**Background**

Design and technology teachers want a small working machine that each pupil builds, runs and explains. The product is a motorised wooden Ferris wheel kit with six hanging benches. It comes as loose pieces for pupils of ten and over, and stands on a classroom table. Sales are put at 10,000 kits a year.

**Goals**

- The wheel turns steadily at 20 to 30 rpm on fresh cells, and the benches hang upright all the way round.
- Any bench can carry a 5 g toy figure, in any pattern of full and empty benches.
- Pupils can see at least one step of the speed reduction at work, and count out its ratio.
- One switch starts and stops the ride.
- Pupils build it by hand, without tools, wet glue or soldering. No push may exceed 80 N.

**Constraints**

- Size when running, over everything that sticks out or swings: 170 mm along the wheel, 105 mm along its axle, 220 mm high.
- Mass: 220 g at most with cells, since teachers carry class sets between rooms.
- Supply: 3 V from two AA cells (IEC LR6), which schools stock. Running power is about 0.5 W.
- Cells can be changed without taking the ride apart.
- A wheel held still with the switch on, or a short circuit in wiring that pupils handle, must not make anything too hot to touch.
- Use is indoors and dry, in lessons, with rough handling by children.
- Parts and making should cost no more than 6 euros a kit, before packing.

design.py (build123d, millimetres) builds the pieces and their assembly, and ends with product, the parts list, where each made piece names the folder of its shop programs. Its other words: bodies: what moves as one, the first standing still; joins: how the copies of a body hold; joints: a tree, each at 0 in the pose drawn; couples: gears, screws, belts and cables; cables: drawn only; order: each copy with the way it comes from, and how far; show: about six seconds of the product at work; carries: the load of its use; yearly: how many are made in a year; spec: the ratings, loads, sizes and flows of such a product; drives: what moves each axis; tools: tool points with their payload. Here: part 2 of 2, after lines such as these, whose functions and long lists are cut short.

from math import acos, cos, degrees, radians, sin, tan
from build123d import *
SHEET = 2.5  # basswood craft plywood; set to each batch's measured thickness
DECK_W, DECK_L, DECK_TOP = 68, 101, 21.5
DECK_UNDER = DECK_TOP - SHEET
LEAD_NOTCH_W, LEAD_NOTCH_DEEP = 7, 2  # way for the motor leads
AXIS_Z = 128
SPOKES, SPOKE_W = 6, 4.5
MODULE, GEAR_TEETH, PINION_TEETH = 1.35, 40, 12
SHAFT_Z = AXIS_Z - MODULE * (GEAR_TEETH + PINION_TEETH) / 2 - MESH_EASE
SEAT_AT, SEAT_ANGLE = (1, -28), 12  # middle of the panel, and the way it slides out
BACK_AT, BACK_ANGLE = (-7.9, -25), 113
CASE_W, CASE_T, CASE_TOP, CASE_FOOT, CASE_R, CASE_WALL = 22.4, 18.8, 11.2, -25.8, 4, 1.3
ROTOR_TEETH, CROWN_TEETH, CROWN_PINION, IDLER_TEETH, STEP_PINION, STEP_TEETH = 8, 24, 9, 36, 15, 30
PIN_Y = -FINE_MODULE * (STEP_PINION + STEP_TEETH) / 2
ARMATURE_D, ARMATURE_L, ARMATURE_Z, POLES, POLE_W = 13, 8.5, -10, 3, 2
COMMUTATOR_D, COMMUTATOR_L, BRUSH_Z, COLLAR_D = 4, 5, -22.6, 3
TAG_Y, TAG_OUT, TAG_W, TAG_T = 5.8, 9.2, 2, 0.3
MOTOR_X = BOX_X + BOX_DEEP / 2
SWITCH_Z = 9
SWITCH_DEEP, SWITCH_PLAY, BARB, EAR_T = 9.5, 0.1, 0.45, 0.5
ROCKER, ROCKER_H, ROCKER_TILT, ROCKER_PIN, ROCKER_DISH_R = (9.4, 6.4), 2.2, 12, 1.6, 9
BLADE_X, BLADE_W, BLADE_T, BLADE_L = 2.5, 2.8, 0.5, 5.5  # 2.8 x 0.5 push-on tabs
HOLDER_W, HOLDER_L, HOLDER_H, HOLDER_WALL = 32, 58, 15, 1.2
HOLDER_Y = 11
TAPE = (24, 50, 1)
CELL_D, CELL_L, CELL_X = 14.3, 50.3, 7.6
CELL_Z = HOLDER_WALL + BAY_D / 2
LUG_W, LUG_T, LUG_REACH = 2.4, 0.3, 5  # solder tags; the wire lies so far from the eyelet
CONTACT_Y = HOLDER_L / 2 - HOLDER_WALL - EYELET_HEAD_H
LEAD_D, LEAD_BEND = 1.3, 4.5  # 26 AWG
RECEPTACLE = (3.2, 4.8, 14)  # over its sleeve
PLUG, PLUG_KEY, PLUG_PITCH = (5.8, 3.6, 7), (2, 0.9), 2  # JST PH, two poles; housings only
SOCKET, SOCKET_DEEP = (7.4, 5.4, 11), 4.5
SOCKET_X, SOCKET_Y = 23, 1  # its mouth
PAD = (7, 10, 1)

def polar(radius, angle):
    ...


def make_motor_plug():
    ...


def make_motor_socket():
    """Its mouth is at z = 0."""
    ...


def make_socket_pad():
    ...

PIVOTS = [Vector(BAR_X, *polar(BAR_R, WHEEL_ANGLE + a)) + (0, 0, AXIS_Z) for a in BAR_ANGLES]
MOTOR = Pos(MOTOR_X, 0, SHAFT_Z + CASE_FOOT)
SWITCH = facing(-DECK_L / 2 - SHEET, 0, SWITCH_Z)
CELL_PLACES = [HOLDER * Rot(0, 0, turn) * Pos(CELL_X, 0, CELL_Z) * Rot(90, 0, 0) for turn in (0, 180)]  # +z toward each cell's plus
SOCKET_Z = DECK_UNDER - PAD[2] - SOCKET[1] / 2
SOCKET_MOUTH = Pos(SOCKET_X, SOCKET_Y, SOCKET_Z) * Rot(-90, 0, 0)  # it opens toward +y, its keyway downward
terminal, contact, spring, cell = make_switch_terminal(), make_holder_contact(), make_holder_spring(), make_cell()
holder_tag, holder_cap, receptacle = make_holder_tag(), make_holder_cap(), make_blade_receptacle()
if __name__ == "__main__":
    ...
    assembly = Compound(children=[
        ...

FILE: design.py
        *[SWITCH * Pos(x, 0, -SWITCH_DEEP) * Rot(180, 0, 0) * receptacle for x in (-BLADE_X, BLADE_X)],  # Blade receptacle
        Pos(SOCKET_X, SOCKET_Y - SOCKET[2] / 2, DECK_UNDER - PAD[2]) * make_socket_pad(),  # Socket pad-1
        SOCKET_MOUTH * make_motor_socket(),  # Motor socket-1
        SOCKET_MOUTH * Pos(0, 0, -SOCKET_DEEP) * make_motor_plug(),  # Motor plug-1
        *[place * Pos(0, 0, CONTACT_Y - CELL_L) * cell for place in CELL_PLACES],  # Cell
    ])

# ---- Product

PLYWOOD_PIECES = [
    "Deck", "Long wall", "Switch wall", "End wall", "Motor tower", "Rear tower", "Box side", "Box lid", "Box front", "Front axle",
    "Rear axle", "Axle cap", "Front rim", "Rear rim", "Spacer disc", "Gear", "Hub key", "Crossbar", "Hanger", "Bench panel", "Pinion",
    "Pinion washer", "Wall peg",
]
GEARMOTOR = "TT gearmotor 3 V DC, 48:1 gearbox, double shaft, 95 rpm, 0.15 A, 1.1 A stalled, with leads"
ROCKER_SWITCH = "KCD11 rocker switch, on-off, 3 A"
CELL_HOLDER = "battery holder 2 x AA, 3 V, with flying leads and a resettable fuse (PPTC, 0.25 A hold, 0.5 A trip, 1.6 ohm)"
YELLOW, WHITE, BLACK, RED = "#e6cf1e plastic", "white plastic", "black plastic", "#d8281a plastic"


def part_of_unit(unit, material, finish, grams):
    return {"bought": unit, "material": material, "finish": finish, "grams": grams}


def copies(piece, count):
    return [f"{piece}-{k + 1}" for k in range(count)]


def hinge(name, at, axis=(1, 0, 0), on="frame", **more):
    return {"name": name, "type": "hinge", "on": on, "moves": name, "at": list(at), "axis": list(axis), **more}


def put(names, way, travel):
    return {"put": names, "from": list(way), "travel": travel}


def lead(colour, *points):
    return {"d": LEAD_D, "finish": colour, "through": [["frame", list(at), list(way)] for at, way in points]}


def ride(angle):
    return {"move": {"wheel": angle, **{name: -angle for name in GONDOLAS}}, "seconds": round(angle / WHEEL_SPEED, 1), "steady": True}


EAST, WEST, NORTH, SOUTH, UP, DOWN = (1, 0, 0), (-1, 0, 0), (0, 1, 0), (0, -1, 0), (0, 0, 1), (0, 0, -1)
WHEEL_SPEED = 145  # degrees a second
GONDOLAS = {f"gondola {k + 1}": [f"Hanger-{2 * k + 1}", f"Hanger-{2 * k + 2}", f"Bench panel-{2 * k + 1}", f"Bench panel-{2 * k + 2}"] for k in range(SPOKES)}
ROTOR_PARTS = ["Motor rotor-1", "Motor pinion-1", *copies("Motor winding", POLES)]
OUTPUT_PARTS = ["Output shaft-1", "Shaft pin-1", "Output gear-1"]
GEARMOTOR_PARTS = [
    "Gearbox case-1", "Gearbox cover-1", *copies("Case screw", 2), "Gear pin-1", *OUTPUT_PARTS, "Third gear-1", "Idler gear-1", "Crown gear-1",
    "Motor can-1", "Motor end cap-1", "Motor strap-1", *copies("Motor magnet", 2), *copies("Motor terminal", 2), *ROTOR_PARTS,
]
SWITCH_PARTS = ["Switch body-1", "Switch rocker-1", *copies("Switch terminal", 2)]
HOLDER_PARTS = ["Battery holder-1", *copies("Holder contact", 4), *copies("Holder spring", 2), *copies("Holder tag", 4), "Fuse-1", *copies("Holder cap", 2)]

# Ends and way points of the leads
HOLDER_LEAD_Y, HOLDER_LEAD_Z = HOLDER_Y - HOLDER_L / 2 - LUG_T - LEAD_D / 2, DECK_UNDER - TAPE[2] - CELL_Z + LUG_REACH
RECEPTACLE_Y = -DECK_L / 2 - SHEET + SWITCH_DEEP + RECEPTACLE[2]
SOCKET_BACK_Y, PLUG_BACK_Y = SOCKET_Y - SOCKET[2], SOCKET_Y - SOCKET_DEEP + PLUG[2]
RED_X, BLACK_X = SOCKET_X + PLUG_PITCH / 2, SOCKET_X - PLUG_PITCH / 2
NOTCH_X = (DECK_W - LEAD_NOTCH_DEEP) / 2
TAG_X, TAG_Z = MOTOR_X - TAG_OUT + TAG_W / 3, SHAFT_Z + CASE_FOOT + BRUSH_Z
TAG_LEAD_Y = TAG_Y + (TAG_T + LEAD_D) / 2


def from_holder(way):
    """From a tag out through the cap's notch on that side."""
    return [((way[0] * x, HOLDER_LEAD_Y, HOLDER_LEAD_Z), way) for x in (CELL_X, HOLDER_W / 2 + LEAD_D)]


def to_motor(side):
    """Through the deck's notch, and up between tower and fence to the motor's tag on that side."""
    y = side * LEAD_NOTCH_W / 4
    return [
        ((NOTCH_X, y, DECK_UNDER - 3), UP), ((NOTCH_X, y, DECK_TOP + 1), UP),
        ((TAG_X, side * TAG_LEAD_Y, TAG_Z - 2 * TAG_W), UP), ((TAG_X, side * TAG_LEAD_Y, TAG_Z), UP),
    ]


product = {
    "name": "Motorised plywood kit",
    "yearly": 10000,
    "pieces": {
        **{name: {"folder": name.lower().replace(" ", "_"), "material": "plywood", "finish": "plywood"} for name in PLYWOOD_PIECES},
        "Gearbox case": part_of_unit(GEARMOTOR, "ABS", YELLOW, 3.9),
        "Gearbox cover": part_of_unit(GEARMOTOR, "ABS", YELLOW, 3.6),
        "Case screw": part_of_unit(GEARMOTOR, "steel", "zinc steel", 0.3),
        "Gear pin": part_of_unit(GEARMOTOR, "steel", "steel", 0.4),
        "Output shaft": part_of_unit(GEARMOTOR, "acetal (POM)", WHITE, 0.5),
        "Shaft pin": part_of_unit(GEARMOTOR, "steel", "steel", 0.7),
        "Output gear": part_of_unit(GEARMOTOR, "acetal (POM)", WHITE, 1),
        "Third gear": part_of_unit(GEARMOTOR, "acetal (POM)", WHITE, 0.6),
        "Idler gear": part_of_unit(GEARMOTOR, "acetal (POM)", WHITE, 0.8),
        "Crown gear": part_of_unit(GEARMOTOR, "acetal (POM)", WHITE, 0.5),
        "Motor can": part_of_unit(GEARMOTOR, "steel", "zinc steel", 5.8),
        "Motor end cap": part_of_unit(GEARMOTOR, "PA6", BLACK, 0.8),
        "Motor strap": part_of_unit(GEARMOTOR, "PVC", "clear", 0.6),
        "Motor magnet": part_of_unit(GEARMOTOR, "ferrite", "dark grey paint", 1.9),
        "Motor terminal": part_of_unit(GEARMOTOR, "phosphor bronze", "copper", 0.06),
        "Motor rotor": part_of_unit(GEARMOTOR, "steel", "steel", 4.2),
        "Motor winding": part_of_unit(GEARMOTOR, "copper", "copper", 0.8),
        "Motor pinion": part_of_unit(GEARMOTOR, "acetal (POM)", WHITE, 0.1),
        "Switch body": part_of_unit(ROCKER_SWITCH, "PA6", BLACK, 1),
        "Switch rocker": part_of_unit(ROCKER_SWITCH, "PA6", RED, 0.4),
        "Switch terminal": part_of_unit(ROCKER_SWITCH, "brass C260", "brass", 0.1),
        "Battery holder": part_of_unit(CELL_HOLDER, "ABS", BLACK, 8),
        "Holder contact": part_of_unit(CELL_HOLDER, "brass C260", "nickel", 0.2),
        "Holder spring": part_of_unit(CELL_HOLDER, "spring steel", "nickel", 0.1),
        "Holder tag": part_of_unit(CELL_HOLDER, "brass C260", "nickel", 0.06),
        "Fuse": part_of_unit(CELL_HOLDER, "epoxy", "#d9a521 plastic", 0.3),
        "Holder cap": part_of_unit(CELL_HOLDER, "ABS", BLACK, 0.8),
        "Foam tape": {"bought": "double-sided foam tape 24 x 50 x 1", "material": "foam", "finish": WHITE, "grams": 0.2},
        "Blade receptacle": {"bought": "insulated push-on receptacle 2.8 x 0.5, 3 A", "material": "brass C260", "finish": WHITE, "grams": 0.3},
        "Motor plug": {"bought": "JST PH plug, 2 poles, keyed, 2 A", "material": "PA6", "finish": WHITE, "grams": 0.2},
        "Motor socket": {"bought": "JST PH in-line socket, 2 poles, keyed, 2 A", "material": "PA6", "finish": WHITE, "grams": 0.4},
        "Socket pad": {"bought": "double-sided foam tape 7 x 10 x 1", "material": "foam", "finish": WHITE, "grams": 0.02},
        "Cell": {"bought": "CELL AA", "grams": 23},
    },
    "bodies": {
        "frame": ["Deck-1"],
        "wheel": ["Front rim-1", "Rear rim-1", "Spacer disc-1", "Gear-1", *copies("Hub key", 2), *copies("Crossbar", SPOKES)],
        **GONDOLAS,
        "output": [*OUTPUT_PARTS, "Pinion-1", "Pinion washer-1"],
        "third gear": ["Third gear-1"],
        "idler gear": ["Idler gear-1"],
        "crown gear": ["Crown gear-1"],
        "rotor": ROTOR_PARTS,
        "switch": ["Switch rocker-1"],
    },
    "joins": [
        *[[wall, "Deck-1", "press"] for wall in ("Long wall-1", "Long wall-2", "Switch wall-1", "End wall-1")],
        *[[peg, "Deck-1", "press"] for peg in copies("Wall peg", 6)],
        ["Motor tower-1", "Deck-1", "press"], ["Rear tower-1", "Deck-1", "press"],
        *[[side, other, "press"] for side in copies("Box side", 2) for other in ("Motor tower-1", "Box front-1")],
        # The lid lies in two open notches, whose ribs also pinch its tabs, as they do the walls' corner fingers
        *[["Box lid-1", side, "rests"] for side in copies("Box side", 2)],
        ["Front axle-1", "Motor tower-1", "press"], ["Rear axle-1", "Rear tower-1", "press"], ["Front axle-1", "Rear axle-1", "press"],
        ["Axle cap-1", "Front axle-1", "press"], ["Axle cap-2", "Rear axle-1", "press"],
        *[[key, layer, "press"] for key in copies("Hub key", 2) for layer in ("Front rim-1", "Spacer disc-1", "Gear-1")],
        *[[bar, side, "press"] for bar in copies("Crossbar", SPOKES) for side in ("Front rim-1", "Rear rim-1")],
        *[[panel, side, "press"] for parts in GONDOLAS.values() for panel in parts[2:] for side in parts[:2]],
        ["Pinion-1", "Output shaft-1", "press"], ["Motor pinion-1", "Motor rotor-1", "press"],
        ["Shaft pin-1", "Output shaft-1", "press"], ["Shaft pin-1", "Output gear-1", "press"],
        ["Switch body-1", "Switch wall-1", "snap"],
        ["Foam tape-1", "Deck-1", "glue"], ["Battery holder-1", "Foam tape-1", "glue"],  # self-adhesive
        ["Socket pad-1", "Deck-1", "glue"], ["Motor socket-1", "Socket pad-1", "glue"],  # likewise
        ["Motor plug-1", "Motor socket-1", "press"],
        *[[one, blade, "press"] for one, blade in zip(copies("Blade receptacle", 2), copies("Switch terminal", 2))],
        ["Fuse-1", "Holder tag-3", "solder"], ["Fuse-1", "Holder tag-4", "solder"],  # by the holder's maker
        *[[cap, "Battery holder-1", "weld"] for cap in copies("Holder cap", 2)],  # likewise, by ultrasound
        ["Holder spring-1", "Holder contact-2", "weld"], ["Holder spring-2", "Holder contact-4", "weld"],
        *[[one, "Battery holder-1", "snap"] for one in copies("Cell", 2)],
    ],
    # Wheel and benches are drawn centred; by their weight they lie 0.25 and 0.3 lower on their bearings
    "joints": [
        hinge("wheel", (0, 0, AXIS_Z)),
        *[hinge(name, pivot, on="wheel") for name, pivot in zip(GONDOLAS, PIVOTS)],
        hinge("output", (MOTOR_X, 0, SHAFT_Z)),
        hinge("third gear", (MOTOR_X, 0, SHAFT_Z + PIN_Y)),
        hinge("idler gear", (MOTOR_X, 0, SHAFT_Z)),
        hinge("crown gear", (MOTOR_X, 0, SHAFT_Z + PIN_Y)),
        hinge("rotor", MOTOR.position, UP),
        hinge("switch", SWITCH.position, UP, range=[0, 2 * ROCKER_TILT], holds_by=["Switch rocker-1", "Switch body-1"]),
    ],
    # The rotor drives the train; it is listed from the wheel backward
    "couples": [
        {"follows": "output", "drive": "wheel", "ratio": -GEAR_TEETH / PINION_TEETH, "between": ["Pinion-1", "Gear-1"]},
        {"follows": "third gear", "drive": "output", "ratio": -STEP_TEETH / STEP_PINION, "between": ["Third gear-1", "Output gear-1"]},
        {"follows": "idler gear", "drive": "third gear", "ratio": -STEP_TEETH / STEP_PINION, "between": ["Idler gear-1", "Third gear-1"]},
        {"follows": "crown gear", "drive": "idler gear", "ratio": -IDLER_TEETH / CROWN_PINION, "between": ["Crown gear-1", "Idler gear-1"]},
        {"follows": "rotor", "drive": "crown gear", "ratio": -CROWN_TEETH / ROTOR_TEETH, "between": ["Motor pinion-1", "Crown gear-1"]},
    ],
    # On 3 V the gearmotor (2.7 ohm) gives 95 rpm and 0.04 N m stalled. Behind the fuse (1.6 ohm) and the cells, contacts and leads (0.5),
    # it gives 81 rpm and 0.02. Through 40:12 at 85% that is 24 rpm and 0.055 N m, and 0.012 N m at the fuse's hold current.
    # Friction and a rider take 0.004, and 0.008 in a 0.1 s start.
    "drives": [{"joint": "wheel", "by": ["Motor can-1", "Motor rotor-1"], "rated": 0.012, "peak": 0.055, "speed": WHEEL_SPEED, "brake": False}],
    "tools": [{"on": "Bench panel-1", "at": list(PIVOTS[0] + (0, *SEAT_AT)), "payload_kg": 0.005}],
    # One rail: 3 V from two AA cells in series, 0.16 to 0.19 A running and 0.62 A stalled, on 26 AWG leads (2.2 A).
    # Holder plus, red lead, rocker switch (3 A; the only stop), red lead, keyed plug (2 A), motor, plug, black lead, holder minus.
    # The fuse lies between the cells, so a short anywhere outside the holder runs through it. A stall trips it down to 2.4 V (0.5 A);
    # flatter cells put under 0.7 W into the motor, which warms it by about 30 K.
    # Holder, receptacles and socket come as one harness, and the motor with its leads and plug: the builder solders nothing.
    "cables": [
        lead(
            "red plastic", *from_holder(WEST), ((-26, -23, 10.5), (0, -0.7, -0.7)), ((-19, -27, 6.5), EAST),
            ((-BLADE_X - LEAD_BEND, RECEPTACLE_Y + LEAD_BEND, SWITCH_Z), EAST), ((-BLADE_X, RECEPTACLE_Y, SWITCH_Z), SOUTH),
        ),
        lead(
            "red plastic", ((BLADE_X, RECEPTACLE_Y, SWITCH_Z), NORTH), ((BLADE_X + LEAD_BEND, RECEPTACLE_Y + LEAD_BEND, SWITCH_Z), EAST),
            ((22, -32, 9), EAST), ((29, -25, 11), NORTH), ((RED_X, SOCKET_BACK_Y, SOCKET_Z), NORTH),
        ),
        lead("black plastic", *from_holder(EAST), ((BLACK_X, HOLDER_LEAD_Y + LEAD_BEND, SOCKET_Z), NORTH), ((BLACK_X, SOCKET_BACK_Y, SOCKET_Z), NORTH)),
        lead("red plastic", ((RED_X, PLUG_BACK_Y, SOCKET_Z), NORTH), ((27, 11, 11), (0.6, 0, -0.8)), ((30, 5, 7), SOUTH), *to_motor(-1)),
        lead("black plastic", ((BLACK_X, PLUG_BACK_Y, SOCKET_Z), NORTH), ((27, 17, 11), (0.8, 0, -0.6)), ((NOTCH_X, 9, 7), SOUTH), *to_motor(1)),
    ],
    "order": [
        {"put": ["Deck-1"]},
        {"group": "ride", "steps": [
            {"put": ["Front rim-1"]},
            put(copies("Hub key", 2), WEST, 12),
            put(["Spacer disc-1"], EAST, 10),
            put(["Gear-1"], EAST, 10),
            *[step for k, (name, parts) in enumerate(GONDOLAS.items()) for step in (
                {"group": name, "steps": [
                    {"put": [f"Crossbar-{k + 1}"]},
                    put([parts[0]], EAST, 15),
                    put([parts[1]], WEST, 15),
                    put([parts[2]], (0, *polar(1, SEAT_ANGLE)), 15),
                    put([parts[3]], (0, *polar(1, BACK_ANGLE)), 15),
                ]},
                put([f"@{name}"], WEST, 10),
            )],
            put(["Rear rim-1"], WEST, 10),
            put(["Front axle-1"], EAST, 60),
            put(["Rear axle-1"], WEST, 60),
            {"group": "drive", "steps": [
                {"put": ["Motor tower-1"]},
                put(GEARMOTOR_PARTS, EAST, 15),
                put(copies("Box side", 2), EAST, 25),
                put(["Box lid-1"], UP, 10),
                put(["Box front-1"], EAST, 15),
                put(["Pinion washer-1"], WEST, 10),
                put(["Pinion-1"], WEST, 10),  # the box is held by its front, with the shaft's other end free
            ]},
            put(["@drive"], EAST, 20),
            put(["Axle cap-1"], NORTH, 15),
            put(["Rear tower-1"], WEST, 15),
            put(["Axle cap-2"], DOWN, 15),
        ]},
        put(["@ride"], UP, 20),  # into the bare deck, which lies flat on the table and is backed under both towers
        put(["Foam tape-1", "Socket pad-1"], DOWN, 10),
        put(HOLDER_PARTS, DOWN, 20),
        put(["Motor socket-1"], DOWN, 20),
        {"group": "switch panel", "steps": [{"put": ["Switch wall-1"]}, put(SWITCH_PARTS, SOUTH, 20), put(copies("Blade receptacle", 2), NORTH, 10)]},
        put(["@switch panel"], SOUTH, 25),
        put(["End wall-1"], NORTH, 10),
        put(["Long wall-2"], WEST, 10),
        put(["Motor plug-1"], NORTH, 10),  # with that side still open; its leads are laid in the deck's notch, and the last wall shuts them in
        put(["Long wall-1"], EAST, 10),
        *[put([peg], UP, 12) for peg in copies("Wall peg", 6)],  # one at a time, each from outside its wall
        put(copies("Cell", 2), DOWN, 20),
    ],
    "carries": [{"on": ["Bench panel-1", "Bench panel-2"], "newtons": 0.05}],  # a toy figure, on seat and back
    "show": [
        {"move": {"switch": 2 * ROCKER_TILT}, "seconds": 0.6},
        ride(720),
        {"move": {"switch": 0}, "seconds": 0.6},
    ],
    "spec": {
        "grams": 194,
        "size": [99, 157.5, 198.5],
        "volts": 3,
        "watts": 0.5,
    },
}
